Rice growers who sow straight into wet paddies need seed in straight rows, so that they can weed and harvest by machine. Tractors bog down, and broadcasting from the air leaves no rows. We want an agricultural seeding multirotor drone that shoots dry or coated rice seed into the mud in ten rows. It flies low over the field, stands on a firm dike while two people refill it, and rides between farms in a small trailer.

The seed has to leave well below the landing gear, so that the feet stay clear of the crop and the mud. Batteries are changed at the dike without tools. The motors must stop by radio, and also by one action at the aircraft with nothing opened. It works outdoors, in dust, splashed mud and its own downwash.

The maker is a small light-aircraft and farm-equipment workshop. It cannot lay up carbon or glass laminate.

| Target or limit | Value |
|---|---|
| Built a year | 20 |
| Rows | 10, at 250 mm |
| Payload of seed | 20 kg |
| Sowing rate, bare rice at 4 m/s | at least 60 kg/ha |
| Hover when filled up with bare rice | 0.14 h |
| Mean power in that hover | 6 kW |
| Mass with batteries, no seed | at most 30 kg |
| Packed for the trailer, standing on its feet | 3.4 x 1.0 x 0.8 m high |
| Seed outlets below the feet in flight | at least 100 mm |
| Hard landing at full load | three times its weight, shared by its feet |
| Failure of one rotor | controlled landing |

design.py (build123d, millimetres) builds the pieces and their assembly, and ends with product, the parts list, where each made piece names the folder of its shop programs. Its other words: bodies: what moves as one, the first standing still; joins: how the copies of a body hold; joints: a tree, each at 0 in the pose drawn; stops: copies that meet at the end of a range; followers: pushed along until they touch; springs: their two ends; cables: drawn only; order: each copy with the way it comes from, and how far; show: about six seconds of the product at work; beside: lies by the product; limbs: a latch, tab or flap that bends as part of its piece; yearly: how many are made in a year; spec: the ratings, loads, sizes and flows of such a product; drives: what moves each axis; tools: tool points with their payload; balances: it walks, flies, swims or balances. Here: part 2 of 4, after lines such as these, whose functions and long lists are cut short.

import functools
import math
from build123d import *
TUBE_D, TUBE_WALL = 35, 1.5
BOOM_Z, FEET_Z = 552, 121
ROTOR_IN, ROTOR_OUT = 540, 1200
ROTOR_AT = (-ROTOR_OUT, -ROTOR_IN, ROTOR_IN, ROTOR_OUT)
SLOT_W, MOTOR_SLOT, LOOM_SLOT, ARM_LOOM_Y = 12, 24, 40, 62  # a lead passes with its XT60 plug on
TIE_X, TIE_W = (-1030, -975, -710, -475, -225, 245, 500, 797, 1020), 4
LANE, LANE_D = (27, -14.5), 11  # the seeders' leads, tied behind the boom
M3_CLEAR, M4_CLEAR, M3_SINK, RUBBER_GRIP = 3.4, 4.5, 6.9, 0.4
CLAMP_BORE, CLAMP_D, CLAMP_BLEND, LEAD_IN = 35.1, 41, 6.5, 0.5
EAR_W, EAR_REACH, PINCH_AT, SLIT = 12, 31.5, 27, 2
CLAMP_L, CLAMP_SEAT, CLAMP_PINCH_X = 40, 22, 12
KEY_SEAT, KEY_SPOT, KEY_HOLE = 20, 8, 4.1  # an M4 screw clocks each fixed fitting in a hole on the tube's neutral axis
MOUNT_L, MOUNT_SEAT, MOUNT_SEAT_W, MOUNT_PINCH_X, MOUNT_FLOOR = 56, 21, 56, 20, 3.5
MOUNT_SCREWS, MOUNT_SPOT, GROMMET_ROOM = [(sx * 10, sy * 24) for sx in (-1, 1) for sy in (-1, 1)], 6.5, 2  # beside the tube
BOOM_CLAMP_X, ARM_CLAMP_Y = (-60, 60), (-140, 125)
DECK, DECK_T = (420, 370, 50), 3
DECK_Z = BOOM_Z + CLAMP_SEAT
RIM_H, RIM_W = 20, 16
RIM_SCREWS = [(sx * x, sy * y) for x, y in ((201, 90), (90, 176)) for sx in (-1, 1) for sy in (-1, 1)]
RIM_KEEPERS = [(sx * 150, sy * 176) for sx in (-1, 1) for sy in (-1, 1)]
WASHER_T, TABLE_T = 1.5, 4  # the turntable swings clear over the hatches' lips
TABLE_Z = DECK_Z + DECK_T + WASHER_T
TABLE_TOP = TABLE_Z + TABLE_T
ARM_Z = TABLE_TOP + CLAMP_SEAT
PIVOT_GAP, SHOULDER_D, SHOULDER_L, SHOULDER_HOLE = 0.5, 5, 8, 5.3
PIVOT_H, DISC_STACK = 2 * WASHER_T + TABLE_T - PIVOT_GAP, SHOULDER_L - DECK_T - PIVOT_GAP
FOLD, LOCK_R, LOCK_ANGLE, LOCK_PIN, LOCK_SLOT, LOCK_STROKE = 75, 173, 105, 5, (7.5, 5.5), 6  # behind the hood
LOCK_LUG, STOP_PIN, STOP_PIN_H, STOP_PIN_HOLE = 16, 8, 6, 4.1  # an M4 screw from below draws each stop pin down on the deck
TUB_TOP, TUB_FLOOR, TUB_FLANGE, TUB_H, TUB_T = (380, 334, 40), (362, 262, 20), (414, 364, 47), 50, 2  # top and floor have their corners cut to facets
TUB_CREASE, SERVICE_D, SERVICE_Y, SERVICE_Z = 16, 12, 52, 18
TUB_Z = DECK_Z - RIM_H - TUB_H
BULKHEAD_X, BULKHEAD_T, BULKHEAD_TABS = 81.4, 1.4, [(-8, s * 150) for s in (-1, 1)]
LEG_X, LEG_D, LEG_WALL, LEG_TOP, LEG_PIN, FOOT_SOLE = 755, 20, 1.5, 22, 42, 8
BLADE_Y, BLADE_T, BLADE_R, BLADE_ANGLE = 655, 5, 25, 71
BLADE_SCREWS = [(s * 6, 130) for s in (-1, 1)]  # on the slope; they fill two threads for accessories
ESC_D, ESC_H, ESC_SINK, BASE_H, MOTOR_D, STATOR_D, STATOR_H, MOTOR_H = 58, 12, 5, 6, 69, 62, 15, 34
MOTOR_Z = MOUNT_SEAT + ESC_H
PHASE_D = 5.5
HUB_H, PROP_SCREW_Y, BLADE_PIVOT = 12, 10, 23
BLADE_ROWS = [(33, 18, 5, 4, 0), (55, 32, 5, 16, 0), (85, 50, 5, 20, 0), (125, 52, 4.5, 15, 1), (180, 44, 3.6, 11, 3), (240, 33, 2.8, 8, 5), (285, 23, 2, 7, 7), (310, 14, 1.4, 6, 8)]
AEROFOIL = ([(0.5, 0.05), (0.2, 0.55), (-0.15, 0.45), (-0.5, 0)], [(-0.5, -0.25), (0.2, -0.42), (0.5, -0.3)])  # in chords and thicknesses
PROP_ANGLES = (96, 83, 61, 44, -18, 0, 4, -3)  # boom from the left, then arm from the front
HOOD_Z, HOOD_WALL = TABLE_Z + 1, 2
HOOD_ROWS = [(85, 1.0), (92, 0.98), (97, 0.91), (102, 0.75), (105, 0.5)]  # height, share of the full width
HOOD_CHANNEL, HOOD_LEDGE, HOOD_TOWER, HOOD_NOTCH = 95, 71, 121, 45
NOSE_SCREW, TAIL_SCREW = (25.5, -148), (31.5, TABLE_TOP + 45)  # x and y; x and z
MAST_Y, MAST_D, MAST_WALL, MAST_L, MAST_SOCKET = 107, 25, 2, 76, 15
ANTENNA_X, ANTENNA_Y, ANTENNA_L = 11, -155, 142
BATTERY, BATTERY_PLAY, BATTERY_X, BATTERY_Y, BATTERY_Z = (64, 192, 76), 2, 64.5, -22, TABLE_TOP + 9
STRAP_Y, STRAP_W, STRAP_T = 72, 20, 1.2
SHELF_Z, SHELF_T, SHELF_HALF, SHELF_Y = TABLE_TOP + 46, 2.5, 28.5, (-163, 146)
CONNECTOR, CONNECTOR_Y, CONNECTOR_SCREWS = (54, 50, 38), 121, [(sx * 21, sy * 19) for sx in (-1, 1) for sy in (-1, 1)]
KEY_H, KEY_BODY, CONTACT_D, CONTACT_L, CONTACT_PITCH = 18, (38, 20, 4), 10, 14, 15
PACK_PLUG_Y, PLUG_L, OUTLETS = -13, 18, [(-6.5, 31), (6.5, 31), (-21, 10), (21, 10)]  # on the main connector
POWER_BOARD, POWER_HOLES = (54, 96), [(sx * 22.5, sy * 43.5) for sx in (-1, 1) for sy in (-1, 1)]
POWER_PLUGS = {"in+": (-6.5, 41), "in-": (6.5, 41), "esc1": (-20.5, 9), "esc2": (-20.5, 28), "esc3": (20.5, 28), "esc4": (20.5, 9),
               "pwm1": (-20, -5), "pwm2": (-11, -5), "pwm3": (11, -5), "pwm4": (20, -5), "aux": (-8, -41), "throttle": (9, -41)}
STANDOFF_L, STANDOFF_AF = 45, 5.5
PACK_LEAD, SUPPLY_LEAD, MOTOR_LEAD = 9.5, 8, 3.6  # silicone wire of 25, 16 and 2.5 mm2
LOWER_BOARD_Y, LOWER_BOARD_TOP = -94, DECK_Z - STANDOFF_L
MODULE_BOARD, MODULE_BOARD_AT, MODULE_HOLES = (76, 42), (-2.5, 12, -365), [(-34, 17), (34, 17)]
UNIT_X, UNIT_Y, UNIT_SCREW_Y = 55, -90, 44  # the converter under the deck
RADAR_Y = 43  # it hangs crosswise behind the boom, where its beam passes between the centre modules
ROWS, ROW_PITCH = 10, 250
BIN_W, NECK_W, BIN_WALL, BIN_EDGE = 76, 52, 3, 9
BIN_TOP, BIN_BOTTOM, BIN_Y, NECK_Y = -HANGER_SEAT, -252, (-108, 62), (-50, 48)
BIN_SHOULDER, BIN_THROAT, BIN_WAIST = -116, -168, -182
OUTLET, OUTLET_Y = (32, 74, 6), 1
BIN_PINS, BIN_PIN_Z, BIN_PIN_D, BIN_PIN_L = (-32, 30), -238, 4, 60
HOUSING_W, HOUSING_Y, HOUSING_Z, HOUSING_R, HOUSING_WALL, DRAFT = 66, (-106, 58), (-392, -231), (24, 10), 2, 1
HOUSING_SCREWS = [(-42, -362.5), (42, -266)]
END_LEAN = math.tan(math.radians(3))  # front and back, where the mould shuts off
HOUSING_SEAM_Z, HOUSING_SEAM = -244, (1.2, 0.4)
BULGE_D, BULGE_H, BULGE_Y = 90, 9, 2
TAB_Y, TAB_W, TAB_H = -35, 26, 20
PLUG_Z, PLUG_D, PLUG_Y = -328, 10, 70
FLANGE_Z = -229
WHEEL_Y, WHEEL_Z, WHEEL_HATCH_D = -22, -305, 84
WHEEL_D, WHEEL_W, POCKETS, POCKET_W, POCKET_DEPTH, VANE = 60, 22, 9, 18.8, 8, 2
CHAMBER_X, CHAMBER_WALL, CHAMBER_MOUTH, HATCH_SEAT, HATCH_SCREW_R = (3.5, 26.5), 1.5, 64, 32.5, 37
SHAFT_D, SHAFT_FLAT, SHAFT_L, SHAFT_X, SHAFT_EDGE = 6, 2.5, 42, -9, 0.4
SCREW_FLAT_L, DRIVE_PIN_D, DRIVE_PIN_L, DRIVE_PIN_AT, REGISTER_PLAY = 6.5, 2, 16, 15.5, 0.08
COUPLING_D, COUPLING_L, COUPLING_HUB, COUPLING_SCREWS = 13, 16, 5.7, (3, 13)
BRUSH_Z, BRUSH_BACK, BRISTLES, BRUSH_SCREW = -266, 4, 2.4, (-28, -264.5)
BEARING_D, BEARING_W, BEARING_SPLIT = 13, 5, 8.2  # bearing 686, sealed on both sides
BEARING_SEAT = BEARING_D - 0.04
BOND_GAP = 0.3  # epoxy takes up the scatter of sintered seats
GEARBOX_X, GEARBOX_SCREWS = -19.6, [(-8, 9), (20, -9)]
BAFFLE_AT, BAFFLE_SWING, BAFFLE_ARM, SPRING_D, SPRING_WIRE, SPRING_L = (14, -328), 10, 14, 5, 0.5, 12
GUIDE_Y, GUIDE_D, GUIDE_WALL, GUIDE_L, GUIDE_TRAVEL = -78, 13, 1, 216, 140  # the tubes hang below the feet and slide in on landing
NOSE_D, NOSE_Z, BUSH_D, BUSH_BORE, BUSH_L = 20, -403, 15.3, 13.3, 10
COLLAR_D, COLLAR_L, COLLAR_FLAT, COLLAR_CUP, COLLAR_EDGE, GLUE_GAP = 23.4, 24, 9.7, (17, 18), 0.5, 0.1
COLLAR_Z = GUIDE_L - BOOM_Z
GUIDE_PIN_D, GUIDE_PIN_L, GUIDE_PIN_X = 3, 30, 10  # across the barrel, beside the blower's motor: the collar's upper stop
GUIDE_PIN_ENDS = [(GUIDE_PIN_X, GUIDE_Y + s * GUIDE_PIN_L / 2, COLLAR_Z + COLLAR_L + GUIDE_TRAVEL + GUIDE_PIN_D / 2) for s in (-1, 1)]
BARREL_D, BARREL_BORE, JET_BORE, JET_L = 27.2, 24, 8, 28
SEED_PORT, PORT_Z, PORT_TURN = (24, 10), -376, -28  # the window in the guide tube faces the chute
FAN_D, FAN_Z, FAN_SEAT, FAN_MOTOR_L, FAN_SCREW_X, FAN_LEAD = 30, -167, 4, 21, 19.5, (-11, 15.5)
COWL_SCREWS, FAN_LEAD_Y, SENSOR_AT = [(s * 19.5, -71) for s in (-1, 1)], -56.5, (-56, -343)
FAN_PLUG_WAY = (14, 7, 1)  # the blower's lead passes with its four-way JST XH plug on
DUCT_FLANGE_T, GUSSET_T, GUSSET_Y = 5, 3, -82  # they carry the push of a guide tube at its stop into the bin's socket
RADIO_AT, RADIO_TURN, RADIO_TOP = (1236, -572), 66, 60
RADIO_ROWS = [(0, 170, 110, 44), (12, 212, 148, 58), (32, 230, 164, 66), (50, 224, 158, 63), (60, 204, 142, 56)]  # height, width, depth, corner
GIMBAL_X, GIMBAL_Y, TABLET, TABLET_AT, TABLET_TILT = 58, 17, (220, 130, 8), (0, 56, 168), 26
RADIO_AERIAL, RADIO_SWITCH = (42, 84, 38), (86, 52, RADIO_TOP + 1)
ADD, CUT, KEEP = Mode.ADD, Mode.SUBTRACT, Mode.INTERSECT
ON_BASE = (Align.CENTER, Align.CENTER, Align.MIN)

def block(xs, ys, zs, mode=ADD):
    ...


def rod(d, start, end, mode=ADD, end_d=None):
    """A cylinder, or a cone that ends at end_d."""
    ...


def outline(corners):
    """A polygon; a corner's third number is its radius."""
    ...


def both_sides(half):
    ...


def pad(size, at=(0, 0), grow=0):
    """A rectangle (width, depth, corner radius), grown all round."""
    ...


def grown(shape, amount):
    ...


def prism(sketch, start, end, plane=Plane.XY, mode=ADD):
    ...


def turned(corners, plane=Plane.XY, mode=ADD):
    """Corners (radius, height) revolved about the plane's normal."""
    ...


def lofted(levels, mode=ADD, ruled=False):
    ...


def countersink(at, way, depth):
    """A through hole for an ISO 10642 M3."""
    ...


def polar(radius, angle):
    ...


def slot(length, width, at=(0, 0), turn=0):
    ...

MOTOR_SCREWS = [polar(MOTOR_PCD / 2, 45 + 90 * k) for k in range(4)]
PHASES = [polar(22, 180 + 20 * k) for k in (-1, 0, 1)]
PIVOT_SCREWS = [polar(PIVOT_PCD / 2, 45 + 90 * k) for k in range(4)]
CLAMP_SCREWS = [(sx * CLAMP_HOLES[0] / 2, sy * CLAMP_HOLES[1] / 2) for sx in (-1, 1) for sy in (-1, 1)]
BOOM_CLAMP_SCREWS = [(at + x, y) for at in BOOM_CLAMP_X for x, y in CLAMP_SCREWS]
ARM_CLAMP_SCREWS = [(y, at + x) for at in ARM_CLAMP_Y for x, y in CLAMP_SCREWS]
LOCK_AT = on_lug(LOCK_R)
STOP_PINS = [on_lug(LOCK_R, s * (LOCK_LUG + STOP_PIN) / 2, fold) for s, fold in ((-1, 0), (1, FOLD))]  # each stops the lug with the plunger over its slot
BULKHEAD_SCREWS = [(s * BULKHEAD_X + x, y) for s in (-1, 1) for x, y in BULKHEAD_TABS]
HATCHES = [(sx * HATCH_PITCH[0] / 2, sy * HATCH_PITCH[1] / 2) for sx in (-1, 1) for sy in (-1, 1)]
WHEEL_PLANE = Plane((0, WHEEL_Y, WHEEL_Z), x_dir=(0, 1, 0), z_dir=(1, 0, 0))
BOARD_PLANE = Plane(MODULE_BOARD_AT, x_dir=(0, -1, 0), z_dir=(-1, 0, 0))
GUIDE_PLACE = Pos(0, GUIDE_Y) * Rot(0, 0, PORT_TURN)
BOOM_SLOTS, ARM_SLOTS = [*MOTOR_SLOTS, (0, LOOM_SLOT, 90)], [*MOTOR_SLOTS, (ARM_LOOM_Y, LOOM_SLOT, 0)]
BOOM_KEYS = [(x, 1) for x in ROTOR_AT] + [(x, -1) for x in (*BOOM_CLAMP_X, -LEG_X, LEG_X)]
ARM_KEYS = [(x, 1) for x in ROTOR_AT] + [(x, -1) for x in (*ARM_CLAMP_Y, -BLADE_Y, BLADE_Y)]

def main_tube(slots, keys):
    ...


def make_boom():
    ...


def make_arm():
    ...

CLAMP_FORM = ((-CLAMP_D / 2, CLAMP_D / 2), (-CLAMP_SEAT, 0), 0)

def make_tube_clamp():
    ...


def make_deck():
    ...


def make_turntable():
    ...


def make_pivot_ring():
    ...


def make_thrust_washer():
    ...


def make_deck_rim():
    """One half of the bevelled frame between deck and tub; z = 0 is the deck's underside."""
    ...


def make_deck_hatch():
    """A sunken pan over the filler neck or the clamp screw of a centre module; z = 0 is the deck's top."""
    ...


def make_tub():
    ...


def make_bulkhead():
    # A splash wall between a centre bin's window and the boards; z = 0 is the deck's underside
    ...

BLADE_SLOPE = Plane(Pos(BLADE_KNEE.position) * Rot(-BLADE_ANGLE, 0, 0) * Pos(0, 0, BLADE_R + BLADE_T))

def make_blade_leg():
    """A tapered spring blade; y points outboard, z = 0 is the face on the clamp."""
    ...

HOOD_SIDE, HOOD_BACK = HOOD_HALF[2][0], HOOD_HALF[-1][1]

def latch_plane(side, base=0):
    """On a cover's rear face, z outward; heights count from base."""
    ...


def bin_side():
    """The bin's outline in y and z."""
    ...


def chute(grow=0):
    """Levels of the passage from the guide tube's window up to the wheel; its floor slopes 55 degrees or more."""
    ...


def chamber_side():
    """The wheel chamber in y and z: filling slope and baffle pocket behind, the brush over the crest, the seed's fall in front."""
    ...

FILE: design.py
def brush_section(play=0):
    """The strip brush's back and bristles in y and z; they reach the wheel's rim."""
    back, tuft, tip = BRUSH_BACK / 2 + play, BRISTLES / 2 + play, WHEEL_Z + WHEEL_D / 2 - play
    return outline([(WHEEL_Y + y, z) for y, z in both_sides([(tuft, tip), (tuft, BRUSH_Z - play), (back, BRUSH_Z - play), (back, BRUSH_Z + BRUSH_BACK + play)])])


def make_metering_body():
    """The red chassis of a module; only the edge of its flange shows."""
    (left, right), wall, inside = CHAMBER_X, CHAMBER_WALL, HOUSING_W / 2 - HOUSING_WALL
    roof, at = chamber_side()[0][1], WHEEL_PLANE.from_local_coords
    neck = ((NECK_W, NECK_Y[1] - NECK_Y[0], BIN_EDGE), (0, sum(NECK_Y) / 2))
    side, heel = BIN_PIN_L / 2 - 0.5, BIN_PINS[0] + 8
    funnel = lambda grow: [(roof - 0.5, pad((right - left - 0.4, 46, 3), ((left + right) / 2, 5), grow)), (BRUSH_Z + 5, pad((28, 52, 5), (7, 8), grow)),
                           (BIN_BOTTOM - 0.5, pad(OUTLET, (0, OUTLET_Y), grow + 1))]
    flange, rim, mouth = outline(both_sides(housing_corners(HOUSING_WALL + 0.3))), WHEEL_HATCH_D / 2, CHAMBER_MOUTH / 2
    with BuildPart() as part:
        # Flange, and the socket for the bin's neck
        prism(flange, FLANGE_Z - 4, FLANGE_Z)
        prism(grown(flange, -wall), FLANGE_Z - 4, FLANGE_Z - 1.8, mode=CUT)
        prism(pad(*neck, 2.5), BIN_BOTTOM - 2, FLANGE_Z)
        # The bracket under the air duct: the flange at its full depth, between two gussets that reach back to the front pin
        block((-side, side), (GUSSET_Y, heel), (FLANGE_Z - 4, FLANGE_Z))
        for x in (-side, side - GUSSET_T):
            prism(outline([(heel, FLANGE_Z - 4), (GUSSET_Y, FLANGE_Z - 4), (NECK_Y[0], BIN_BOTTOM - 2), (heel, BIN_BOTTOM - 2)]), x, x + GUSSET_T, Plane.YZ)
        # Funnel, wheel chamber, chute and the sleeve round the duct
        lofted([(z - 0.8, level) for z, level in funnel(1.6)], ruled=True)
        block((left - wall, right + wall), (WHEEL_Y - 10, WHEEL_Y + 12), (roof, BRUSH_Z + BRUSH_BACK + 2))
        prism(outline([(-46, roof + wall), (32, roof + wall), (32, -322), (22, -340), (-62, -340), (-62, -284)]), left - wall, right + wall, Plane.YZ)
        prism(outline([(33, roof - 1.5), (32, roof - 1.5), (14, -299), (22, -300), (22, -306), (30, -306), (30, -322), (22, -322), (22, -338), (33, -338)]), left, right, Plane.YZ, CUT)
        turned([(0, right), (rim, right), (rim, HATCH_SEAT), (rim - wall, HATCH_SEAT), (rim - wall, right + wall), (mouth + wall, right + wall), (mouth + wall, HATCH_SEAT), (0, HATCH_SEAT)], WHEEL_PLANE)
        for u, v in HATCH_SCREWS:
            rod(8, at((u, v, right)), at((u, v, HATCH_SEAT)))
        lofted(chute(2), ruled=True)
        rod(NOSE_D + 3.6, (0, GUIDE_Y, PORT_Z - 12), (0, GUIDE_Y, PORT_Z + 24))
        # The web carries the board and the posts for the housing
        prism(outline([(-46, -365), (-46, -339), (20, -339), (31, -322), (50, -344), (50, -352), (15, -365.5), (9, -365.5), (-22, -353), (-38, -365)]), left - wall, left, Plane.YZ)
        prism(outline([(28, -254), (48, -254), (48, -272), (32, -292), (28, -292)]), left - wall, left, Plane.YZ)
        rod(4, BOARD_PLANE.from_local_coords((0, 2, 0)), BOARD_PLANE.from_local_coords((0, 2, MODULE_BOARD_AT[0] - left)))
        for y, z in HOUSING_SCREWS:
            rod(7, (-inside, y, z), (inside, y, z))
            for s in (-1, 1):
                rod(2.3, (s * inside, y, z), (s * (inside - 10), y, z), CUT)
        for x, y in MODULE_HOLES:
            rod(7, BOARD_PLANE.from_local_coords((x, y, 0)), BOARD_PLANE.from_local_coords((x, y, -9)))
            rod(2.3, BOARD_PLANE.from_local_coords((x, y, 0)), BOARD_PLANE.from_local_coords((x, y, -9)), CUT)
        # Bosses for bearing, gearmotor, baffle pin and seed sensor
        rod(BEARING_D + 6, at((0, 0, left - BEARING_W - 1.5)), at((0, 0, left)))
        for u, v in GEARBOX_SCREWS:
            rod(8.5, at((u, v, GEARBOX_X)), at((u, v, left)))
        rod(8, (left - 4, *BAFFLE_AT), (left, *BAFFLE_AT))
        rod(10, (-7, *SENSOR_AT), (left, *SENSOR_AT))
        # The seed's way
        prism(pad(*neck, 0.6), BIN_BOTTOM - 0.5, FLANGE_Z, mode=CUT)
        lofted(funnel(0), CUT, True)
        prism(outline(chamber_side()), left, right, Plane.YZ, CUT)
        lofted(chute(), CUT, True)
        rod(NOSE_D + 0.4, (0, GUIDE_Y, NOSE_Z), (0, GUIDE_Y, COLLAR_Z), CUT)
        rod(BARREL_D + 0.4, (0, GUIDE_Y, COLLAR_Z), (0, GUIDE_Y, FLANGE_Z), CUT)
        with Locations(((left + right) / 2, -61, -298)), Locations(*[(0, 0, 4 * k) for k in range(-2, 3)]):
            Box(16, 4, 1.5, mode=CUT)  # the jet draws its air here, not through the seed
        # Seats and holes
        prism(brush_section(0.2), -inside, right, Plane.YZ, CUT)
        rod(1.7, (left - wall, *BRUSH_SCREW), (left + 6, *BRUSH_SCREW), CUT)
        seat = BEARING_SEAT / 2  # bored in one set-up with the hatch's register
        turned([(0, -5), (5, -5), (5, left - BEARING_W), (seat, left - BEARING_W), (seat, left - 0.5), (seat + 0.5, left), (0, left)], WHEEL_PLANE, CUT)
        rod(CHAMBER_MOUTH, at((0, 0, right - 1)), at((0, 0, HATCH_SEAT)), CUT)
        for u, v in GEARBOX_SCREWS:
            countersink(at((u, v, left)), (-1, 0, 0), left - GEARBOX_X)
        for u, v in HATCH_SCREWS:
            rod(1.7, at((u, v, right - 1)), at((u, v, HATCH_SEAT)), CUT)
        rod(3 + BOND_GAP, (left - 4, *BAFFLE_AT), (right + 3, *BAFFLE_AT), CUT)
        rod(6 + BOND_GAP, (-7, *SENSOR_AT), (left + 2, *SENSOR_AT), CUT)
        prism(pad(FAN_PLUG_WAY, (0, FAN_LEAD_Y)), FLANGE_Z - 4, FLANGE_Z, mode=CUT)
        for x, y in COWL_SCREWS:
            rod(M3_CLEAR, (x, y, FLANGE_Z - 4), (x, y, FLANGE_Z), CUT)
        for y in BIN_PINS:
            rod(BIN_PIN_D, (-inside, y, BIN_PIN_Z), (inside, y, BIN_PIN_Z), CUT)
    return part.part


HATCH_SCREWS = [polar(HATCH_SCREW_R, angle) for angle in (105, 285)]


def make_metering_wheel():
    r, cheek = WHEEL_D / 2, (WHEEL_W - POCKET_W) / 2
    with BuildPart() as part:
        Cylinder(r, WHEEL_W, align=ON_BASE)
        with BuildSketch(Plane.XY.offset(cheek)):
            Circle(r + 1)
            Circle(r - POCKET_DEPTH, mode=CUT)
            with PolarLocations(r - POCKET_DEPTH / 2, POCKETS):
                Rectangle(2 * POCKET_DEPTH, VANE, mode=CUT)
        extrude(amount=POCKET_W, mode=CUT)
        with PolarLocations(13, 6):
            Hole(5)
        Hole(SHAFT_D / 2 + 0.15)
        prism(slot(DRIVE_PIN_L + 3, DRIVE_PIN_D + 0.3, turn=90), 0, 4.5, mode=CUT)
        rod(SHAFT_D + 1.4, (0, 0, 0), (0, 0, 1.2), CUT, SHAFT_D - 1)
        rod(SHAFT_D + 1.4, (0, 0, WHEEL_W), (0, 0, WHEEL_W - 1.2), CUT, SHAFT_D - 1)
    return part.part


def make_wheel_shaft():
    with BuildPart() as part:
        Cylinder(SHAFT_D / 2, SHAFT_L, align=ON_BASE)
        chamfer(part.edges().filter_by(GeomType.CIRCLE), SHAFT_EDGE)
        block((-SHAFT_D, SHAFT_D), (SHAFT_FLAT, SHAFT_D), (0, SCREW_FLAT_L), CUT)
        rod(DRIVE_PIN_D, (0, -SHAFT_D, DRIVE_PIN_AT), (0, SHAFT_D, DRIVE_PIN_AT), CUT)
    return part.part


def make_wheel_hatch():
    """A dished cover with a grip bar; it carries the outer bearing. z = 0 faces the wheel."""
    seat, spigot, bearing = HATCH_SEAT - CHAMBER_X[1], (CHAMBER_MOUTH - REGISTER_PLAY) / 2, BEARING_SEAT / 2
    top = seat + 2.5
    with BuildPart() as part:
        turned([(0, 0), (spigot - 0.6, 0), (spigot, 0.6), (spigot, seat), (WHEEL_HATCH_D / 2, seat), (WHEEL_HATCH_D / 2, top - 1.2), (WHEEL_HATCH_D / 2 - 1.5, top),
                (spigot - 1, top), (spigot - 5, 1.6), (12, 1.6), (9, top), (0, top)])
        prism(outline(both_sides([(3.5, 1), (2.5, top)])), 1 - spigot, spigot - 1, Plane.XZ)
        turned([(0, 0), (bearing + 0.5, 0), (bearing, 0.5), (bearing, BEARING_W), (5, BEARING_W), (5, BEARING_W + 1.7), (0, BEARING_W + 1.7)], mode=CUT)
        with Locations(*[(u, v, top) for u, v in HATCH_SCREWS]):
            CounterBoreHole(2.6 / 2, 4.8 / 2, 1.2)
    return part.part


def make_baffle():
    """The sprung flap behind the wheel, about its pivot. Its shoe covers a whole pocket; its tail is the stop."""
    wheel = (WHEEL_Y - BAFFLE_AT[0], WHEEL_Z - BAFFLE_AT[1])
    with BuildPart() as part:
        prism(outline([(-2, -8), (2, -8), (2, 22), (0, 25), (-11, 25), (-11, 3), (-2, 0)]), 0, WHEEL_W, Plane.YZ)
        rod(WHEEL_D + 2, (0, *wheel), (WHEEL_W, *wheel), CUT)
        rod(8, (0, 0, 0), (WHEEL_W, 0, 0))
        rod(3.4, (0, 0, 0), (WHEEL_W, 0, 0), CUT)
        rod(3.4, (WHEEL_W / 2, 2, BAFFLE_ARM), (WHEEL_W / 2, 7, BAFFLE_ARM))
    return part.part


def make_baffle_spring():
    with BuildPart() as part:  # the coils' envelope; 2.4 N as fitted
        Cylinder(SPRING_D / 2, SPRING_L, align=ON_BASE)
        Hole(SPRING_D / 2 - SPRING_WIRE)
    return part.part


def collar_section(play=0):
    """Its flat keeps the guide tube's window toward the chute."""
    with BuildSketch() as sketch:
        Circle(COLLAR_D / 2 + play)
        with Locations((0, COLLAR_FLAT + play)):
            Rectangle(COLLAR_D, COLLAR_D, align=(Align.CENTER, Align.MIN), mode=CUT)
    return sketch.sketch


def make_air_duct():
    """The blower's seat, the barrel in which the collar slides up to a cross pin, and the nose that carries the bush."""
    axis, seat, barrel, nose = Plane(GUIDE_PLACE), FAN_D / 2 + 0.2, BARREL_D / 2, NOSE_D / 2
    top, rim, bush, way = COLLAR_Z + COLLAR_L + GUIDE_TRAVEL, FAN_Z + FAN_SEAT, NOSE_Z + 1, GUIDE_D / 2 + 0.5
    boss = GUIDE_PIN_ENDS[0], Vector(GUIDE_PIN_ENDS[1]) + (0, 2, 0)
    with BuildPart() as part:
        turned([(0, NOSE_Z), (nose - 1, NOSE_Z), (nose, NOSE_Z + 1), (nose, COLLAR_Z - 5), (barrel, COLLAR_Z - 2), (barrel, top - 2), (seat + 1.6, FAN_Z - 2), (seat + 1.6, rim), (0, rim)], axis)
        prism(outline(both_sides([(6, GUIDE_Y - 11), (23.2, GUIDE_Y, 2), (23.2, -52.5, 2)])), FLANGE_Z, FLANGE_Z + DUCT_FLANGE_T)
        prism(slot(2 * FAN_SCREW_X + 6, 6, (0, GUIDE_Y)), rim - 7, rim)
        rod(GUIDE_PIN_D + 5, *boss)
        prism(collar_section((BARREL_BORE - COLLAR_D) / 2), COLLAR_Z, rim, axis, CUT)
        turned([(0, NOSE_Z), (BUSH_D / 2 - 0.4, NOSE_Z), (BUSH_D / 2 - 0.4, bush), (BUSH_D / 2, bush), (BUSH_D / 2, bush + BUSH_L + 0.3), (way, bush + BUSH_L + 0.3), (way, top + 1),
                (BARREL_BORE / 2 + 0.2, top + 1), (seat - 1.4, FAN_Z), (seat, FAN_Z), (seat, rim - 0.6), (seat + 0.6, rim), (0, rim)], axis, CUT)
        lofted(chute(), CUT, True)
        for s in (-1, 1):
            rod(1.7, (s * FAN_SCREW_X, GUIDE_Y, rim - 7), (s * FAN_SCREW_X, GUIDE_Y, rim), CUT)
        rod(GUIDE_PIN_D + BOND_GAP, *GUIDE_PIN_ENDS, CUT)
        rod(GUIDE_PIN_D - 1, *boss, CUT)  # for a punch; the pin lies between this shoulder and the cowl
        for x, y in COWL_SCREWS:
            rod(M3_CLEAR, (x, y, FLANGE_Z), (x, y, FLANGE_Z + DUCT_FLANGE_T), CUT)
        width, depth, corner = FAN_PLUG_WAY  # a notch, open to the rear
        prism(pad((width, 2 * depth, corner), (0, FAN_LEAD_Y + depth / 2)), FLANGE_Z, FLANGE_Z + DUCT_FLANGE_T, mode=CUT)
    return part.part


def make_fan_cowl():
    """The round column under the bin's shoulder, with four air slots; most of the air enters behind, between its edges and the bin's neck."""
    wall, half, front, foot = 1.5, NECK_W / 2 - 0.5, GUIDE_Y - 22, FLANGE_Z + DUCT_FLANGE_T
    with BuildPart() as part:
        prism(outline(both_sides([(half, front, 22), (half, NECK_Y[0])])), FLANGE_Z, BIN_SHOULDER)
        prism(outline(both_sides([(half - wall, front + wall, 22 - wall), (half - wall, NECK_Y[0])])), FLANGE_Z, BIN_SHOULDER, mode=CUT)
        prism(grown(bin_side(), 0.8), -BIN_W, BIN_W, Plane.YZ, CUT)
        for x, y in COWL_SCREWS:
            prism(pad((8.5, 7, 3), (math.copysign(half - 5, x), y)), foot, foot + 10)
            rod(2.3, (x, y, foot), (x, y, foot + 10), CUT)
        with BuildSketch(Plane.XZ.offset(-GUIDE_Y)):
            with Locations((0, -152)), GridLocations(1, 10, 1, 4):
                SlotOverall(10, 3)
        extrude(amount=30, mode=CUT)
    return part.part


def make_guide_tube():
    """Pushed in, its wall shuts the chute."""
    with BuildPart() as part:
        Cylinder(GUIDE_D / 2, GUIDE_L, align=ON_BASE)
        Hole(GUIDE_D / 2 - GUIDE_WALL)
        prism(slot(*SEED_PORT, (0, BOOM_Z + PORT_Z), 90), -GUIDE_D, 0, Plane.XZ, CUT)
    return part.part


JET_D = GUIDE_D - 2 * GUIDE_WALL - GLUE_GAP


def make_guide_collar():
    """The guide tube's piston and its jet, which ends over the seed window. The blower's 4 kPa drives it out with 1.5 N."""
    r, jet, c, cup = COLLAR_D / 2, JET_D / 2, COLLAR_EDGE, COLLAR_L - COLLAR_CUP[1]
    with BuildPart() as part:
        turned([(JET_BORE / 2, -JET_L), (jet - c, -JET_L), (jet, c - JET_L), (jet, 0), (r - c, 0), (r, c), (r, COLLAR_L - c), (r - c, COLLAR_L),
                (COLLAR_CUP[0] / 2, COLLAR_L), (COLLAR_CUP[0] / 2, cup), (JET_BORE / 2 + 2, cup), (JET_BORE / 2, cup - 5)])
        block((-r, r), (COLLAR_FLAT, r), (0, COLLAR_L), CUT)
    return part.part


def housing_corners(inset):
    x = HOUSING_W / 2 - inset
    return [(x, HOUSING_Y[0] + inset + x * END_LEAN, HOUSING_R[0] - inset), (x, HOUSING_Y[1] - inset - x * END_LEAN, HOUSING_R[1] - inset)]


def housing_plan(side, inset):
    front, back = HOUSING_Y[0] + inset, HOUSING_Y[1] - inset
    return outline([(side * x, *rest) for x, *rest in ((-8, front - 8 * END_LEAN), *housing_corners(inset), (-8, back + 8 * END_LEAN))])


def housing_form(side, inset, top):
    """One side's outside, or with the wall as inset its room, drafted from the parting at x = 0. side: -1 left, 1 right."""
    x, lean = HOUSING_W / 2 - inset, math.tan(math.radians(DRAFT))
    floor = lambda at: HOUSING_Z[0] + inset + (at - NOSE_D / 2) * lean
    top_lean = lean * (4 if inset else 1)
    with BuildPart() as part:
        prism(housing_plan(1, inset), HOUSING_Z[0] - 2, top + 2)
        prism(outline([(-10, floor(-10)), (50, floor(50)), (50, top - 50 * top_lean), (-10, top + 10 * top_lean)]), -200, 200, Plane.XZ, KEEP)
        fillet([e for e in part.faces().sort_by(Axis.Z)[0].edges() if e.center().X > -7], 5 - inset)
        block((-10, 0), (-200, 200), (HOUSING_Z[0] - 5, top + 5), CUT)
        if side < 0:
            r = BULGE_D / 2 - inset
            turned([(0, x - 1), (r, x - 1), (r - 1, x + BULGE_H, 3 - inset), (0, x + BULGE_H)], Plane((0, BULGE_Y, WHEEL_Z), z_dir=(1, 0, 0)))
            mirror(about=Plane.YZ, mode=Mode.REPLACE)
    return part.part


def plug_neck(play=0):
    """The socket's hexagon, which the two halves close round."""
    with BuildSketch() as sketch:
        RegularPolygon(PLUG_D / 2 + play, 6, major_radius=False, rotation=30)
    return sketch.sketch


def housing_room(side):
    """The hollow of a housing half with all its openings."""
    inside, outside = side * (HOUSING_W / 2 - HOUSING_WALL), side * HOUSING_W / 2
    with BuildPart() as part:
        add(housing_form(side, HOUSING_WALL, HOUSING_Z[1] + TAB_H + 6))
        rod(NOSE_D + 0.8, (0, GUIDE_Y, HOUSING_Z[0] - 60), (0, GUIDE_Y, HOUSING_Z[0] + 8))
        prism(Pos(0, PLUG_Z) * plug_neck(0.1), -HOUSING_Y[1] - 60, 8 - HOUSING_Y[1], Plane.XZ)
        for y, z in HOUSING_SCREWS:
            rod(M3_CLEAR + 0.2, (inside, y, z), (outside, y, z), end_d=M3_CLEAR)
        for y in BIN_PINS:  # ribs that keep the pins in
            loft([Plane.YZ.offset(x) * pad((8, 0.8, 0.3), (y, BIN_PIN_Z), grow) for x, grow in ((side * (BIN_PIN_L / 2 + 0.1), 0), (inside, 0.2))], mode=CUT)
        if side > 0:
            rod(WHEEL_HATCH_D + 1.2, (inside, WHEEL_Y, WHEEL_Z), (outside, WHEEL_Y, WHEEL_Z), end_d=WHEEL_HATCH_D + 1)
    return part.part


def housing_outside(side):
    with BuildPart() as part:
        add(housing_form(side, 0, HOUSING_Z[1]))
        prism(housing_plan(side, -1) - housing_plan(side, HOUSING_SEAM[1]), HOUSING_SEAM_Z, HOUSING_SEAM_Z + HOUSING_SEAM[0], mode=CUT)
        if side > 0:  # the tab by which this half is lifted off
            prism(pad((TAB_W, 2 * TAB_H, 6), (TAB_Y, HOUSING_Z[1])), HOUSING_W / 2 - HOUSING_WALL, HOUSING_W / 2, Plane.YZ)
    return part.part


def housing_half(side):
    with BuildPart() as part:
        add(housing_outside(side))
        add(housing_room(side), mode=CUT)
    return part.part


def make_left_housing():
    return housing_half(-1)


def make_right_housing():
    return housing_half(1)


# ======== Bought units ========

def make_speed_controller():
    """A finned aluminium case in the rotor's wash; the screws bear on its solid bosses."""
    with BuildPart() as part:
        Cylinder(ESC_D / 2, ESC_H, align=ON_BASE)
        with PolarLocations(0, 2), PolarLocations(ESC_D / 2, 9, -52, 117):
            Box(5, 3.5, ESC_H, align=ON_BASE, mode=CUT)
        for x, y in MOTOR_SCREWS:
            rod(M4_CLEAR, (x, y, 0), (x, y, ESC_H), CUT)
            rod(7.5, (x, y, 0), (x, y, ESC_SINK), CUT)
        for x, y in MOUNT_SCREWS:
            rod(3, (x, y, 0), (x, y, ESC_H - 2), CUT)
    return part.part


def make_motor_base():
    """The motor's foot and bearing tube."""
    with BuildPart() as part:
        turned([(5, 0), (28, 0), (33, BASE_H - 2), (33, BASE_H), (11, BASE_H), (11, 23), (8, 23), (8, 18), (7, 18), (7, 8), (8, 8), (8, 3), (5, 3)])
        with Locations(*MOTOR_SCREWS):
            Hole(4 / 2)
        with Locations(*PHASES):
            Hole(PHASE_D / 2 + 0.25)
        with PolarLocations(31, 12, 15):
            Box(8, 7, 7, mode=CUT)
    return part.part


def make_motor_stator():
    """24 wound teeth."""
    with BuildPart() as part:
        with BuildSketch(Plane.XY.offset(BASE_H + 1)):
            Circle(STATOR_D / 2)
            Circle(11, mode=CUT)
            with PolarLocations(STATOR_D / 2, 24):
                Rectangle(20, 1.5, mode=CUT)
        extrude(amount=STATOR_H)
    return part.part


def make_motor_bearing():
    with BuildPart() as part:  # 688
        Cylinder(8, 5, align=ON_BASE)
        Hole(4)
    return part.part


def make_motor_magnet_ring():
    with BuildPart() as part:
        rod(MOTOR_D, (0, 0, BASE_H + 1), (0, 0, BASE_H + 1 + STATOR_H))
        Hole(STATOR_D / 2 + 0.4)
    return part.part


def make_motor_rotor():
    """The vented bell with its shaft, whose end centres the propeller."""
    r, rim = MOTOR_D / 2, BASE_H + 1 + STATOR_H
    with BuildPart() as part:
        turned([(0, 2), (4, 2), (4, 24), (15, 24), (15, 30), (25, 30), (r - 2.5, 26), (r - 2.5, rim), (r, rim), (r, 29), (27, MOTOR_H - 1), (16, MOTOR_H - 1), (16, MOTOR_H),
                (4, MOTOR_H), (4, MOTOR_H + 3), (0, MOTOR_H + 3)])
        with Locations((0, 0, 27)), PolarLocations(27, 10):
            Box(12, 7, 8, align=ON_BASE, mode=CUT)
        for s in (-1, 1):
            rod(4, (0, s * PROP_SCREW_Y, MOTOR_H - 9), (0, s * PROP_SCREW_Y, MOTOR_H), CUT)
    return part.part


def propeller(hand):
    with BuildPart() as blade:
        for radius, chord, thick, angle, rise in BLADE_ROWS:
            with BuildSketch(Plane.YZ.offset(radius)):
                middle = Vector(-hand * (chord - BLADE_ROWS[0][1]) / 6, HUB_H / 2 + rise)
                upper, lower = ([middle + Vector(hand * u * chord, v * thick).rotate(Axis.Z, hand * angle) for u, v in side] for side in AEROFOIL)
                with BuildLine():
                    Spline(*upper)
                    Line(upper[-1], lower[0])
                    Spline(*lower)
                    Line(lower[-1], upper[0])
                make_face()
        loft()
    with BuildPart() as part:
        for z in (0, HUB_H - 3):
            with BuildSketch(Plane.XY.offset(z)):
                SlotCenterToCenter(2 * BLADE_PIVOT, 18)
                Circle(15)
            extrude(amount=3)
        prism(pad((14, 28, 6)), 0, HUB_H)
        with PolarLocations(0, 2):
            add(blade.part)
        for s in (-1, 1):
            prism(pad((24, 20, 3), (s * (BLADE_PIVOT + 1), 0)), 3, HUB_H - 3)
            rod(8, (s * BLADE_PIVOT, 0, HUB_H), (s * BLADE_PIVOT, 0, HUB_H + 4))
            rod(M4_CLEAR, (0, s * PROP_SCREW_Y, 0), (0, s * PROP_SCREW_Y, HUB_H), CUT)
        rod(8.05, (0, 0, 0), (0, 0, 4), CUT)
    return part.part


def make_propeller_ccw():
    return propeller(1)


def make_propeller_cw():
    return propeller(-1)


def make_gearmotor():
    """Worm gearbox, motor and encoder; z = 0 is the output face."""
    with BuildPart() as part:
        prism(pad((40, 30, 4), (6, 0)), -20, 0)
        rod(19, (26, 0, -10), (61, 0, -10))
        rod(SHAFT_D + 0.1, (0, 0, -12), (0, 0, 0), CUT)
        for u, v in GEARBOX_SCREWS:
            rod(3, (u, v, -9), (u, v, 0), CUT)
    return part.part


def make_gearmotor_output():
    with BuildPart() as part:
        rod(SHAFT_D, (0, 0, -12), (0, 0, 6))
        block((-SHAFT_D, SHAFT_D), (SHAFT_FLAT, SHAFT_D), (0.8, 6), CUT)
    return part.part


def make_coupling():
    with BuildPart() as part:
        Cylinder(COUPLING_D / 2, COUPLING_L, align=ON_BASE)
        for z in (0, COUPLING_L - COUPLING_HUB):
            rod(SHAFT_D + 0.04, (0, 0, z), (0, 0, z + COUPLING_HUB), CUT)
        for z in COUPLING_SCREWS:
            rod(3, (0, 0, z), (0, COUPLING_D, z), CUT)
    return part.part


def make_brush():
    wall = CHAMBER_X[0] - CHAMBER_WALL
    with BuildPart() as part:  # it strikes the pockets off and shuts the bin
        prism(brush_section(), wall - 1, CHAMBER_X[1] - 0.3, Plane.YZ)
        block((wall - 1, wall), (BRUSH_SCREW[0] - 3, WHEEL_Y), (BRUSH_SCREW[1] - 2.5, BRUSH_SCREW[1] + 2.5))
        rod(2.5, (wall - 1, *BRUSH_SCREW), (wall, *BRUSH_SCREW), CUT)
    return part.part


def make_guide_bush():
    with BuildPart() as part:
        add(ring(BUSH_D, BUSH_BORE, 0, BUSH_L))
        block((0, BUSH_D), (-1.3, 1.3), (0, BUSH_L), CUT)
    return part.part

def make_fan_housing():
    """Shroud, diffuser and motor, which the air cools on its way into the barrel."""
    r, tail = FAN_D / 2, -FAN_MOTOR_L
    with BuildPart() as part:
        turned([(0, 0), (r, 0), (r, 7), (8, 12), (8, 13), (0, 13)])
        prism(slot(2 * FAN_SCREW_X + 6, 6), FAN_SEAT, FAN_SEAT + 1.5)
        prism(slot(14, 5, tuple(0.77 * v for v in FAN_LEAD), 125), FAN_SEAT, FAN_SEAT + 2.5)
        turned([(0, 0), (r - 1.2, 0), (r - 1.2, 6.4), (6.8, 11.4), (6.8, 13), (0, 13)], mode=CUT)
        turned([(0, tail), (7.5, tail), (7.5, 0), (10, 2), (10, 4), (0, 4)])
        with PolarLocations(11, 9):
            Box(7, 0.8, 4, align=ON_BASE)
        rod(2.05, (0, 0, -4), (0, 0, 4), CUT)
        with GridLocations(2 * FAN_SCREW_X, 1, 2, 1):
            Hole(2.6 / 2)
    return part.part


def make_fan_impeller():
    """Centrifugal, 25 across: 105 m/s at its tips gives 4.5 kPa at the 3.9 L/s that the jet passes."""
    with BuildPart() as part:
        turned([(0, -4), (1, -4), (1, 4.4), (12.5, 4.4), (12.5, 5), (5, 6), (2, 8), (1, 11), (0, 11)])
        for k in range(7):
            prism(outline([(3, 4.6), (12.3, 4.6), (12.3, 7), (6.4, 11), (3, 11)]), -0.3, 0.3, Plane.XZ.rotated((0, 0, 360 * k / 7)))
    return part.part


def make_seed_sensor():
    with BuildPart() as part:
        turned([(0, -6.5), (3, -6.5), (3, 0), (4.5, 0), (4.5, 5), (0, 5)])
    return part.part


def make_module_plug():
    """A sealed angle plug on its flanged socket; y = 0 is the housing's back."""
    with BuildPart() as part:
        turned([(0, -12), (4.5, -12), (4.5, -4), (7, -4), (7, -HOUSING_WALL - 0.5), (4.5, -HOUSING_WALL - 0.5), (4.5, 0), (7, 0), (7, 5), (4.5, 5), (4.5, 12), (0, 12)],
               Plane((0, 0, 0), z_dir=(0, 1, 0)))
        prism(plug_neck(), 0, HOUSING_WALL + 0.5, Plane.XZ)
        turned([(0, -6), (5.5, -6), (5.5, 14), (3.5, 26), (0, 26)], Plane((0, PLUG_Y - HOUSING_Y[1], 0)))
    return part.part


def make_service_socket():
    """The seeders' bus, for calibrating them; z = 0 is the tub's outside."""
    with BuildPart() as part:
        turned([(0, -9), (4.5, -9), (4.5, -6), (SERVICE_D / 2, -6), (SERVICE_D / 2, 0), (9, 0), (9, 8), (7, 8), (7, 16), (0, 16)])
        turned([(0, -9), (8, -9, 4), (8, 14), (5, 24, 2), (0, 24)], Plane((0, 0, 17), z_dir=(0, -1, 0)))
    return part.part


def oval_grommet(length):
    # About the tube's axis, as it lies in the curved wall
    r, hole = TUBE_D / 2, slot(length, SLOT_W)
    with BuildPart() as part:
        turned([(r - TUBE_WALL - 0.8, -length), (r + 1, -length), (r + 1, length), (r - TUBE_WALL - 0.8, length)], Plane.YZ)
        prism(grown(hole, 0.7), 0, TUBE_D, mode=KEEP)
        add(main_tube([(0, length, 0)], []), mode=CUT)
        prism(grown(hole, -0.8), 0, TUBE_D, mode=CUT)
    return part.part


def make_grommet():
    return oval_grommet(MOTOR_SLOT)


def make_loom_grommet():
    return oval_grommet(LOOM_SLOT)


def make_cable_tie():
    """One loop round the boom, one round the seeders' leads."""
    ends = [(s * TIE_W / 2, 0, 0) for s in (-1, 1)]
    lane = [(s * TIE_W / 2, *LANE) for s in (-1, 1)]
    with BuildPart() as part:
        rod(TUBE_D + 2.6, *ends)
        rod(LANE_D + 2, *lane)
        prism(outline([(0, -3), (LANE[0], LANE[1] - 3), (LANE[0], LANE[1] + 3), (0, 3)]), -TIE_W / 2, TIE_W / 2, Plane.YZ)
        rod(TUBE_D, *ends, CUT)
        rod(LANE_D, *lane, CUT)
    return part.part


def make_lead_tie():
    """It binds the two supply leads to the lower board's rear standoffs, so that the fold doesn't work on their solder."""
    (x, y), (lead_x, lead_y) = POWER_HOLES[-1], POWER_PLUGS["in-"]
    with BuildSketch() as loop:
        with GridLocations(2 * x, 1, 2, 1):
            RegularPolygon(STANDOFF_AF / 2, 6, major_radius=False)
        add(outline(both_sides([(x, STANDOFF_AF / 2), (x, -STANDOFF_AF / 2), (lead_x, lead_y - y - SUPPLY_LEAD / 2)])))
    with BuildPart() as part:
        prism(grown(loop.sketch, 1.2), 0, TIE_W)
        prism(loop.sketch, 0, TIE_W, mode=CUT)
    return part.part


def make_tube_plug():
    r = CLAMP_BORE / 2
    with BuildPart() as part:
        turned([(r - 3, 4), (r - 3, -7.5), (r - 1, -7.5), (r + RUBBER_GRIP, -6), (r + RUBBER_GRIP, 0), (19, 0), (19, 7, 5), (0, 9), (0, 4)])
    return part.part


def make_foot():
    r = LEG_D / 2
    with BuildPart() as part:
        turned([(0, 0), (28, 0), (28, 7, 2), (r + 4, 22), (r + 3, 29), (r - RUBBER_GRIP, 29), (r - RUBBER_GRIP, FOOT_SOLE), (0, FOOT_SOLE)])
    return part.part


def make_plunger_body():
    with BuildPart() as part:
        with BuildSketch():
            RegularPolygon(5, 6, major_radius=False)
        extrude(amount=12)
        rod(8, (0, 0, -TABLE_T), (0, 0, 0))
        Hole(LOCK_PIN / 2)
    return part.part


def make_plunger_pin():
    r, taper = LOCK_PIN / 2 - 0.02, 1.5
    tip = -TABLE_T - WASHER_T - DECK_T - taper
    with BuildPart() as part:
        turned([(0, tip), (r - 1, tip), (r, tip + taper), (r, 12), (5, 12), (5, 20), (8, 23), (8, 28, 2), (0, 28)])
    return part.part


def case(size, edge):
    with BuildPart() as part:
        Box(*size, align=ON_BASE)
        fillet(part.edges().filter_by(Axis.Z), edge)
    return part.part


def make_battery():
    with BuildPart() as part:
        Box(*BATTERY, align=ON_BASE)
        fillet(part.edges().filter_by(Axis.Y).group_by(Axis.Z)[-1], 4)
    return part.part


def make_battery_strap():
    loop = outline(both_sides([(BATTERY[0] / 2, -3), (BATTERY[0] / 2, BATTERY[2], 4)]))
    with BuildPart() as part:
        prism(grown(loop, STRAP_T), -STRAP_W / 2, STRAP_W / 2, Plane.XZ)
        prism(loop, -STRAP_W / 2, STRAP_W / 2, Plane.XZ, CUT)
    return part.part


# The main connector's sockets, z outward: the two packs', the key's, and the four outlets'
PACK_SOCKETS = [Plane((s * CONNECTOR[0] / 2, PACK_PLUG_Y, KEY_H), x_dir=(0, 0, 1), z_dir=(s, 0, 0)) for s in (-1, 1)]
KEY_SOCKET = Plane((0, CONNECTOR[1] / 2, KEY_H), x_dir=(-1, 0, 0), z_dir=(0, 1, 0))
OUTLET_SOCKETS = [Plane((x, -CONNECTOR[1] / 2, z), z_dir=(0, -1, 0)) for x, z in OUTLETS]


def contacts(plane=Plane.XY, play=0, mode=ADD):
    for s in (-1, 1):
        rod(CONTACT_D + play, plane.from_local_coords((s * CONTACT_PITCH / 2, 0, 0)), plane.from_local_coords((s * CONTACT_PITCH / 2, 0, -CONTACT_L)), mode)


def make_battery_connector():
    with BuildPart() as part:
        add(case(CONNECTOR, 2))
        for socket in PACK_SOCKETS:
            contacts(socket, mode=CUT)
        contacts(KEY_SOCKET, 0.04, CUT)
        for socket in OUTLET_SOCKETS:
            rod(8, socket.origin, socket.from_local_coords((0, 0, -6)), CUT)
        for x, y in CONNECTOR_SCREWS:
            rod(3, (x, y, 0), (x, y, 5), CUT)
    return part.part


def make_main_key():
    """The link between the two packs, on a loop for two fingers."""
    with BuildPart() as part:
        prism(pad(KEY_BODY), 0, PLUG_L)
        contacts()
        prism(pad((48, 30, 8), (0, PLUG_L + 11)), -3, 3, Plane.XZ)
        prism(pad((40, 20, 4), (0, PLUG_L + 12)), -3, 3, Plane.XZ, CUT)
    return part.part


def make_battery_plug():
    with BuildPart() as part:
        prism(pad((32, 16, 4)), 0, PLUG_L)
        contacts()
    return part.part


def make_supply_plug():
    with BuildPart() as part:
        turned([(0, -6), (3.5, -6), (4, -5.5), (4, 0), (5.5, 0), (5.5, PLUG_L), (0, PLUG_L)])
    return part.part


def make_status_lamp():
    return case((24, 20, 5), 2)


def make_flight_controller():
    return case((40, 56, 22), 4)


def make_receiver():
    return case((40, 24, 12), 2)


def flanged_case(height):
    with BuildPart() as part:
        prism(pad((46, 2 * UNIT_SCREW_Y + 10, 4)), -3, 0)
        prism(pad((46, 2 * UNIT_SCREW_Y - 12, 4)), -height, 0)
        with GridLocations(1, 2 * UNIT_SCREW_Y, 1, 2):
            Hole(M3_CLEAR / 2)
    return part.part


def make_converter():
    return flanged_case(26)


def make_height_radar():
    return flanged_case(18)


def make_gnss_antenna():
    r = MAST_D / 2 - MAST_WALL - 0.1
    with BuildPart() as part:
        turned([(0, -10), (r, -10), (r, 0), (22, 0, 2), (22, 11, 8), (12, 22, 14), (0, 22)])
    return part.part


def make_rod_antenna():
    with BuildPart() as part:
        turned([(0, -10), (3, -10), (3, 0), (6, 0), (6, 24), (4.5, 60), (2.5, ANTENNA_L, 1.5), (0, ANTENNA_L)])
    return part.part


def make_radio_case():
    with BuildPart() as part:
        lofted([(z, pad(size)) for z, *size in RADIO_ROWS])
        for s in (-1, 1):
            rod(50, (s * GIMBAL_X, GIMBAL_Y, RADIO_TOP - 6), (s * GIMBAL_X, GIMBAL_Y, RADIO_TOP + 1), CUT)
            rod(16, (s * RADIO_AERIAL[0], 60, RADIO_AERIAL[2]), (s * RADIO_AERIAL[0], *RADIO_AERIAL[1:]))
            rod(10, (s * RADIO_SWITCH[0], RADIO_SWITCH[1], 30), (s * RADIO_SWITCH[0], *RADIO_SWITCH[1:]))
    return part.part


def make_radio_gimbal():
    with BuildPart() as part:
        turned([(0, -6), (25, -6), (25, 2), (22, 2), (14, -3), (0, -3)])
    return part.part


def make_radio_stick():
    with BuildPart() as part:
        turned([(0, -3), (2, -3), (2, 8), (4, 8), (4, 24, 1), (0, 24)])
    return part.part


def make_radio_button():
    with BuildPart() as part:
        turned([(0, 0), (6, 0), (6, 3, 1.5), (0, 3)])
    return part.part


def make_radio_switch():
    with BuildPart() as part:
        turned([(0, 0), (4, 0), (4, 4), (1.5, 4), (2.5, 18, 1), (0, 18)])
    return part.part


def make_radio_display():
    return case((96, 60, 2), 3)


def make_radio_antenna():
    with BuildPart() as part:
        rod(12, (0, 0, 0), (0, 16, 0))
        turned([(0, 0), (5, 0), (5.5, 30), (5, 150, 3), (0, 150)], Plane((0, 9, 0), z_dir=(0, *polar(1, 58))))
    return part.part


TABLET_PLACE = Pos(TABLET_AT) * Rot(TABLET_TILT, 0, 0)


def make_tablet_bracket():
    back = Plane(TABLET_PLACE)
    with BuildPart() as part:
        block((-7, 7), (-8, 56), (RADIO_TOP, RADIO_TOP + 10))
        rod(10, (0, 48, RADIO_TOP + 6), back.from_local_coords((0, 0, -5)))
        prism(pad((90, 70, 6)), -10, 0, back)
    return part.part


def make_tablet():
    with BuildPart() as part:
        prism(pad((*TABLET[:2], 8)), 0, TABLET[2])
        prism(pad((TABLET[0] - 30, TABLET[1] - 10, 1)), TABLET[2] - 1, TABLET[2], mode=CUT)
    return part.part


def make_tablet_screen():
    return case((TABLET[0] - 30, TABLET[1] - 10, 1), 1)


# ======== Standard parts ========

@functools.cache
def screw(standard, d, length):
    head_d, head_h = {"ISO4762": (1.5 * d + 1, d), "ISO7380": (1.9 * d, 0.55 * d), "ISO10642": (2.24 * d, 0), "TAPPING": (1.9 * d, 0.83 * d)}[standard]
    r, head = d / 2, head_d / 2
    with BuildPart() as part:
        if standard == "ISO10642":
            turned([(0, -length), (r, -length), (r, r - head), (head, 0), (0, 0)])
        else:
            crown = 0.9 if standard == "ISO4762" else 0.6
            turned([(0, -length), (r, -length), (r, 0), (head, 0), (head, head_h * crown ** 2), (head * crown, head_h), (0, head_h)])
        with BuildSketch(Plane.XY.offset(head_h)):
            if standard == "TAPPING":
                Rectangle(d, d / 4)
                Rectangle(d / 4, d)
            else:
                RegularPolygon(d * 0.42, 6)
        extrude(amount=-0.4 * d, mode=CUT)
    return part.part


def make_wing_screw():
    with BuildPart() as part:
        turned([(0, -35), (2, -35), (2, 0), (4.5, 0), (3.5, 12), (0, 12)])
        prism(outline(both_sides([(3, 6), (13, 12, 3), (12, 22, 3), (2, 13)])), -1.5, 1.5, Plane.XZ)
    return part.part


def make_pivot_screw():
    with BuildPart() as part:  # shoulder screw
        turned([(0, -SHOULDER_L - 8), (2, -SHOULDER_L - 8), (2, -SHOULDER_L), (SHOULDER_D / 2, -SHOULDER_L), (SHOULDER_D / 2, 0), (4.5, 0), (4.5, 4), (0, 4)])
        with BuildSketch(Plane.XY.offset(4)):
            RegularPolygon(1.25, 6, major_radius=False)
        extrude(amount=-2, mode=CUT)
    return part.part


def ring(outside, bore, start, end):
    with BuildPart() as part:
        rod(outside, (0, 0, start), (0, 0, end))
        rod(bore, (0, 0, start), (0, 0, end), CUT)
    return part.part


def dowel(d, length):
    with BuildPart() as part:
        Cylinder(d / 2, length, align=ON_BASE)
        chamfer(part.edges().filter_by(GeomType.CIRCLE), d / 10)
    return part.part


def make_set_screw():
    with BuildPart() as part:
        turned([(0, -4), (1.1, -4), (1.5, -3.6), (1.5, 0), (0, 0)])
        with BuildSketch():
            RegularPolygon(0.75, 6, major_radius=False)
        extrude(amount=-1.5, mode=CUT)
    return part.part


def spring_pin(d, length):
    with BuildPart() as part:  # ISO 8752, as fitted
        add(dowel(d, length))
        Hole(0.3 * d)
        block((0, d), (-0.2, 0.2), (0, length), CUT)
    return part.part


def make_standoff():
    with BuildPart() as part:
        with BuildSketch():
            RegularPolygon(STANDOFF_AF / 2, 6, major_radius=False)
        extrude(amount=-STANDOFF_L)
        rod(3, (0, 0, 0), (0, 0, -8), CUT)
        rod(3, (0, 0, -STANDOFF_L), (0, 0, 8 - STANDOFF_L), CUT)
    return part.part


def panel_nut(d, flats):
    with BuildPart() as part:
        with BuildSketch():
            RegularPolygon(flats / 2, 6, major_radius=False)
            Circle(d / 2, mode=CUT)
        extrude(amount=-2.5)
    return part.part


# ======== Places ========

def facing(at, way):
    """A place whose z points along way."""
    return Location(Plane(tuple(at), z_dir=way))


UP, DOWN, RIGHT, LEFT, AFT, AHEAD = (0, 0, 1), (0, 0, -1), (1, 0, 0), (-1, 0, 0), (0, 1, 0), (0, -1, 0)
BOOM, ARM = Pos(0, 0, BOOM_Z), Pos(0, 0, ARM_Z) * Rot(0, 0, 90)
LOOM_ENTRIES = [tube * Pos(slots[-1][0], 0, 0) * Rot(slots[-1][2], 0, 0) for tube, slots in ((BOOM, BOOM_SLOTS), (ARM, ARM_SLOTS))]
MOUNTS = [tube * Pos(x, 0, 0) for tube in (BOOM, ARM) for x in ROTOR_AT]
MOTORS = [mount * Pos(0, 0, MOTOR_Z) for mount in MOUNTS]
ROTORS = [Pos(motor.position) * Rot(0, 0, angle) for motor, angle in zip(MOTORS, PROP_ANGLES)]
CLAMPS = [*(BOOM * Pos(x, 0, 0) * Rot(0, 180, 0) for x in BOOM_CLAMP_X), *(ARM * Pos(y, 0, 0) for y in (*ARM_CLAMP_Y, -BLADE_Y, BLADE_Y))]
KEYS = [tube * facing((x, side * KEY_SEAT, 0), (0, side, 0)) for tube, keys in ((BOOM, BOOM_KEYS), (ARM, ARM_KEYS)) for x, side in keys]
BLADES = [Pos(0, s * BLADE_Y, ARM_Z - CLAMP_SEAT) * Rot(0, 0, 90 - 90 * s) for s in (-1, 1)]
LEGS = [BOOM * Pos(s * LEG_X, 0, 0) for s in (-1, 1)]
ROW_X = [(k - (ROWS - 1) / 2) * ROW_PITCH for k in range(ROWS)]
MODULES = [BOOM * Pos(x, 0, 0) for x in ROW_X]
UNDER_DECK = [abs(x) < DECK[0] / 2 for x in ROW_X]
WHEELS = [module * Location(WHEEL_PLANE) for module in MODULES]
SHAFTS = [wheel * Rot(0, 0, 180) for wheel in WHEELS]  # flats down, where the key reaches the set screws
BEARING_X = (CHAMBER_X[0] - BEARING_W, CHAMBER_X[1])
WHEEL_X, COUPLING_X = (sum(CHAMBER_X) - WHEEL_W) / 2, SHAFT_X + COUPLING_HUB - COUPLING_L
MAST_Z = HOOD_Z + HOOD_TOWER - MAST_SOCKET
RECEIVER_AT, CONTROLLER_Y, LAMP_AT = (0, -98, HOOD_Z + HOOD_ROWS[-1][0] - HOOD_WALL - 12), -98, (0, 24, HOOD_Z + HOOD_CHANNEL - 5)
MAINS = Pos(0, CONNECTOR_Y, SHELF_Z)
RADAR = Pos(0, RADAR_Y, LOWER_BOARD_TOP) * Rot(0, 0, 90)
PLUNGERS = [Pos(*LOCK_AT, TABLE_TOP), *(Location(latch_plane(s).offset(TABLE_T - HOOD_WALL)) for s in (-1, 1))]
HOOD_SCREWS = [*(Pos(s * NOSE_SCREW[0], NOSE_SCREW[1], HOOD_Z + HOOD_LEDGE) for s in (-1, 1)), *(facing((s * TAIL_SCREW[0], HOOD_BACK, TAIL_SCREW[1]), AFT) for s in (-1, 1))]
TUB_LEAN = (TUB_TOP[0] - TUB_FLOOR[0]) / 2 / (TUB_H - TUB_T)
SERVICE_PLANE = Plane((TUB_FLOOR[0] / 2 + SERVICE_Z * TUB_LEAN, SERVICE_Y, SERVICE_Z), x_dir=AFT, z_dir=(1, 0, -TUB_LEAN))
SERVICE = Pos(0, 0, TUB_Z) * Location(SERVICE_PLANE)
RADIO = Pos(*RADIO_AT, 0) * Rot(0, 0, RADIO_TURN)


def pinch(form, x=0):
    return Rot(form[2], 0, 0) * Pos(x, PINCH_AT, EAR_W / 2)


def copies(piece, places, *within):
    """The piece at each place, or at each spot within each place."""
    return [place * spot * piece for place in places for spot in within or [Pos()]]


if __name__ == "__main__":
    assembly = Compound(children=[
        Pos(0, 0, DECK_Z) * make_deck(),  # Deck-1
        BOOM * make_boom(),  # Boom-1
        ARM * make_arm(),  # Arm-1
        *copies(make_tube_plug(), (BOOM, ARM), *[facing((s * (ROTOR_OUT + MOUNT_L / 2), 0, 0), (s, 0, 0)) for s in (-1, 1)]),  # Tube plug
        *copies(make_grommet(), MOUNTS),  # Grommet
        *copies(make_loom_grommet(), LOOM_ENTRIES),  # Loom grommet
        *copies(make_cable_tie(), [BOOM * Pos(x, 0, 0) for x in TIE_X]),  # Cable tie
        *copies(screw("ISO7380", 4, 5), KEYS),  # Key screw
        *copies(make_tube_clamp(), CLAMPS),  # Tube clamp
        *copies(screw("ISO4762", 3, 12), CLAMPS, *[pinch(CLAMP_FORM, s * CLAMP_PINCH_X) for s in (-1, 1)]),  # Clamp pinch screw
        *copies(screw("ISO10642", 3, 10), [Pos(x, y, DECK_Z + DECK_T) for x, y in BOOM_CLAMP_SCREWS]),  # Clamp seat screw
        *copies(screw("ISO10642", 3, 10), [facing((x, y, TABLE_Z), DOWN) for x, y in ARM_CLAMP_SCREWS]),  # Clamp seat screw
        Pos(0, 0, TABLE_Z) * make_turntable(),  # Turntable-1
        *copies(make_thrust_washer(), [Pos(0, 0, z) for z in (DECK_Z + DECK_T, TABLE_TOP)]),  # Thrust washer
        Pos(0, 0, DECK_Z + DECK_T + PIVOT_GAP) * make_pivot_ring(),  # Pivot ring-1
        *copies(make_pivot_screw(), [facing((x, y, DECK_Z - DISC_STACK), DOWN) for x, y in PIVOT_SCREWS]),  # Pivot screw
        *copies(ring(10, SHOULDER_D + 0.2, -DISC_STACK, 0), [Pos(x, y, DECK_Z) for x, y in PIVOT_SCREWS]),  # Disc spring stack
        *copies(ring(STOP_PIN, 4, 0, STOP_PIN_H), [Pos(x, y, DECK_Z + DECK_T) for x, y in STOP_PINS]),  # Stop pin
        *copies(screw("ISO7380", 4, 8), [facing((x, y, DECK_Z), DOWN) for x, y in STOP_PINS]),  # Stop screw
        *copies(make_plunger_body(), PLUNGERS),  # Plunger body
        *copies(make_plunger_pin(), PLUNGERS),  # Plunger pin
        *copies(make_deck_rim(), [Pos(0, 0, DECK_Z) * Rot(0, 0, angle) for angle in (0, 180)]),  # Deck rim
        *copies(screw("ISO7380", 3, 6), [facing((x, y, DECK_Z - 3), DOWN) for x, y in RIM_KEEPERS]),  # Rim screw
        *copies(make_deck_hatch(), [Pos(x, y, DECK_Z + DECK_T) for x, y in HATCHES]),  # Deck hatch
        *copies(make_bulkhead(), [Pos(s * BULKHEAD_X, 0, DECK_Z) for s in (-1, 1)]),  # Bulkhead
        *copies(screw("ISO7380", 3, 6), [facing((x, y, DECK_Z - 3), DOWN) for x, y in BULKHEAD_SCREWS]),  # Bulkhead screw
        Pos(0, 0, TUB_Z) * make_tub(),  # Tub-1
        SERVICE * make_service_socket(),  # Service socket-1
        SERVICE * Pos(0, 0, -TUB_T - 0.05) * panel_nut(SERVICE_D, 15),  # Service nut-1
        *copies(screw("ISO7380", 3, 25), [facing((x, y, DECK_Z - RIM_H - TUB_T), DOWN) for x, y in RIM_SCREWS]),  # Tub screw
        *copies(make_blade_leg(), BLADES),  # Blade leg
        *copies(screw("ISO4762", 3, 12), BLADES, *[facing((x, y, -BLADE_T), DOWN) for y, x in CLAMP_SCREWS]),  # Leg screw
        *copies(screw("ISO7380", 3, 6), BLADES, *[Location(BLADE_SLOPE) * Pos(x, y) for x, y in BLADE_SCREWS]),  # Blade screw
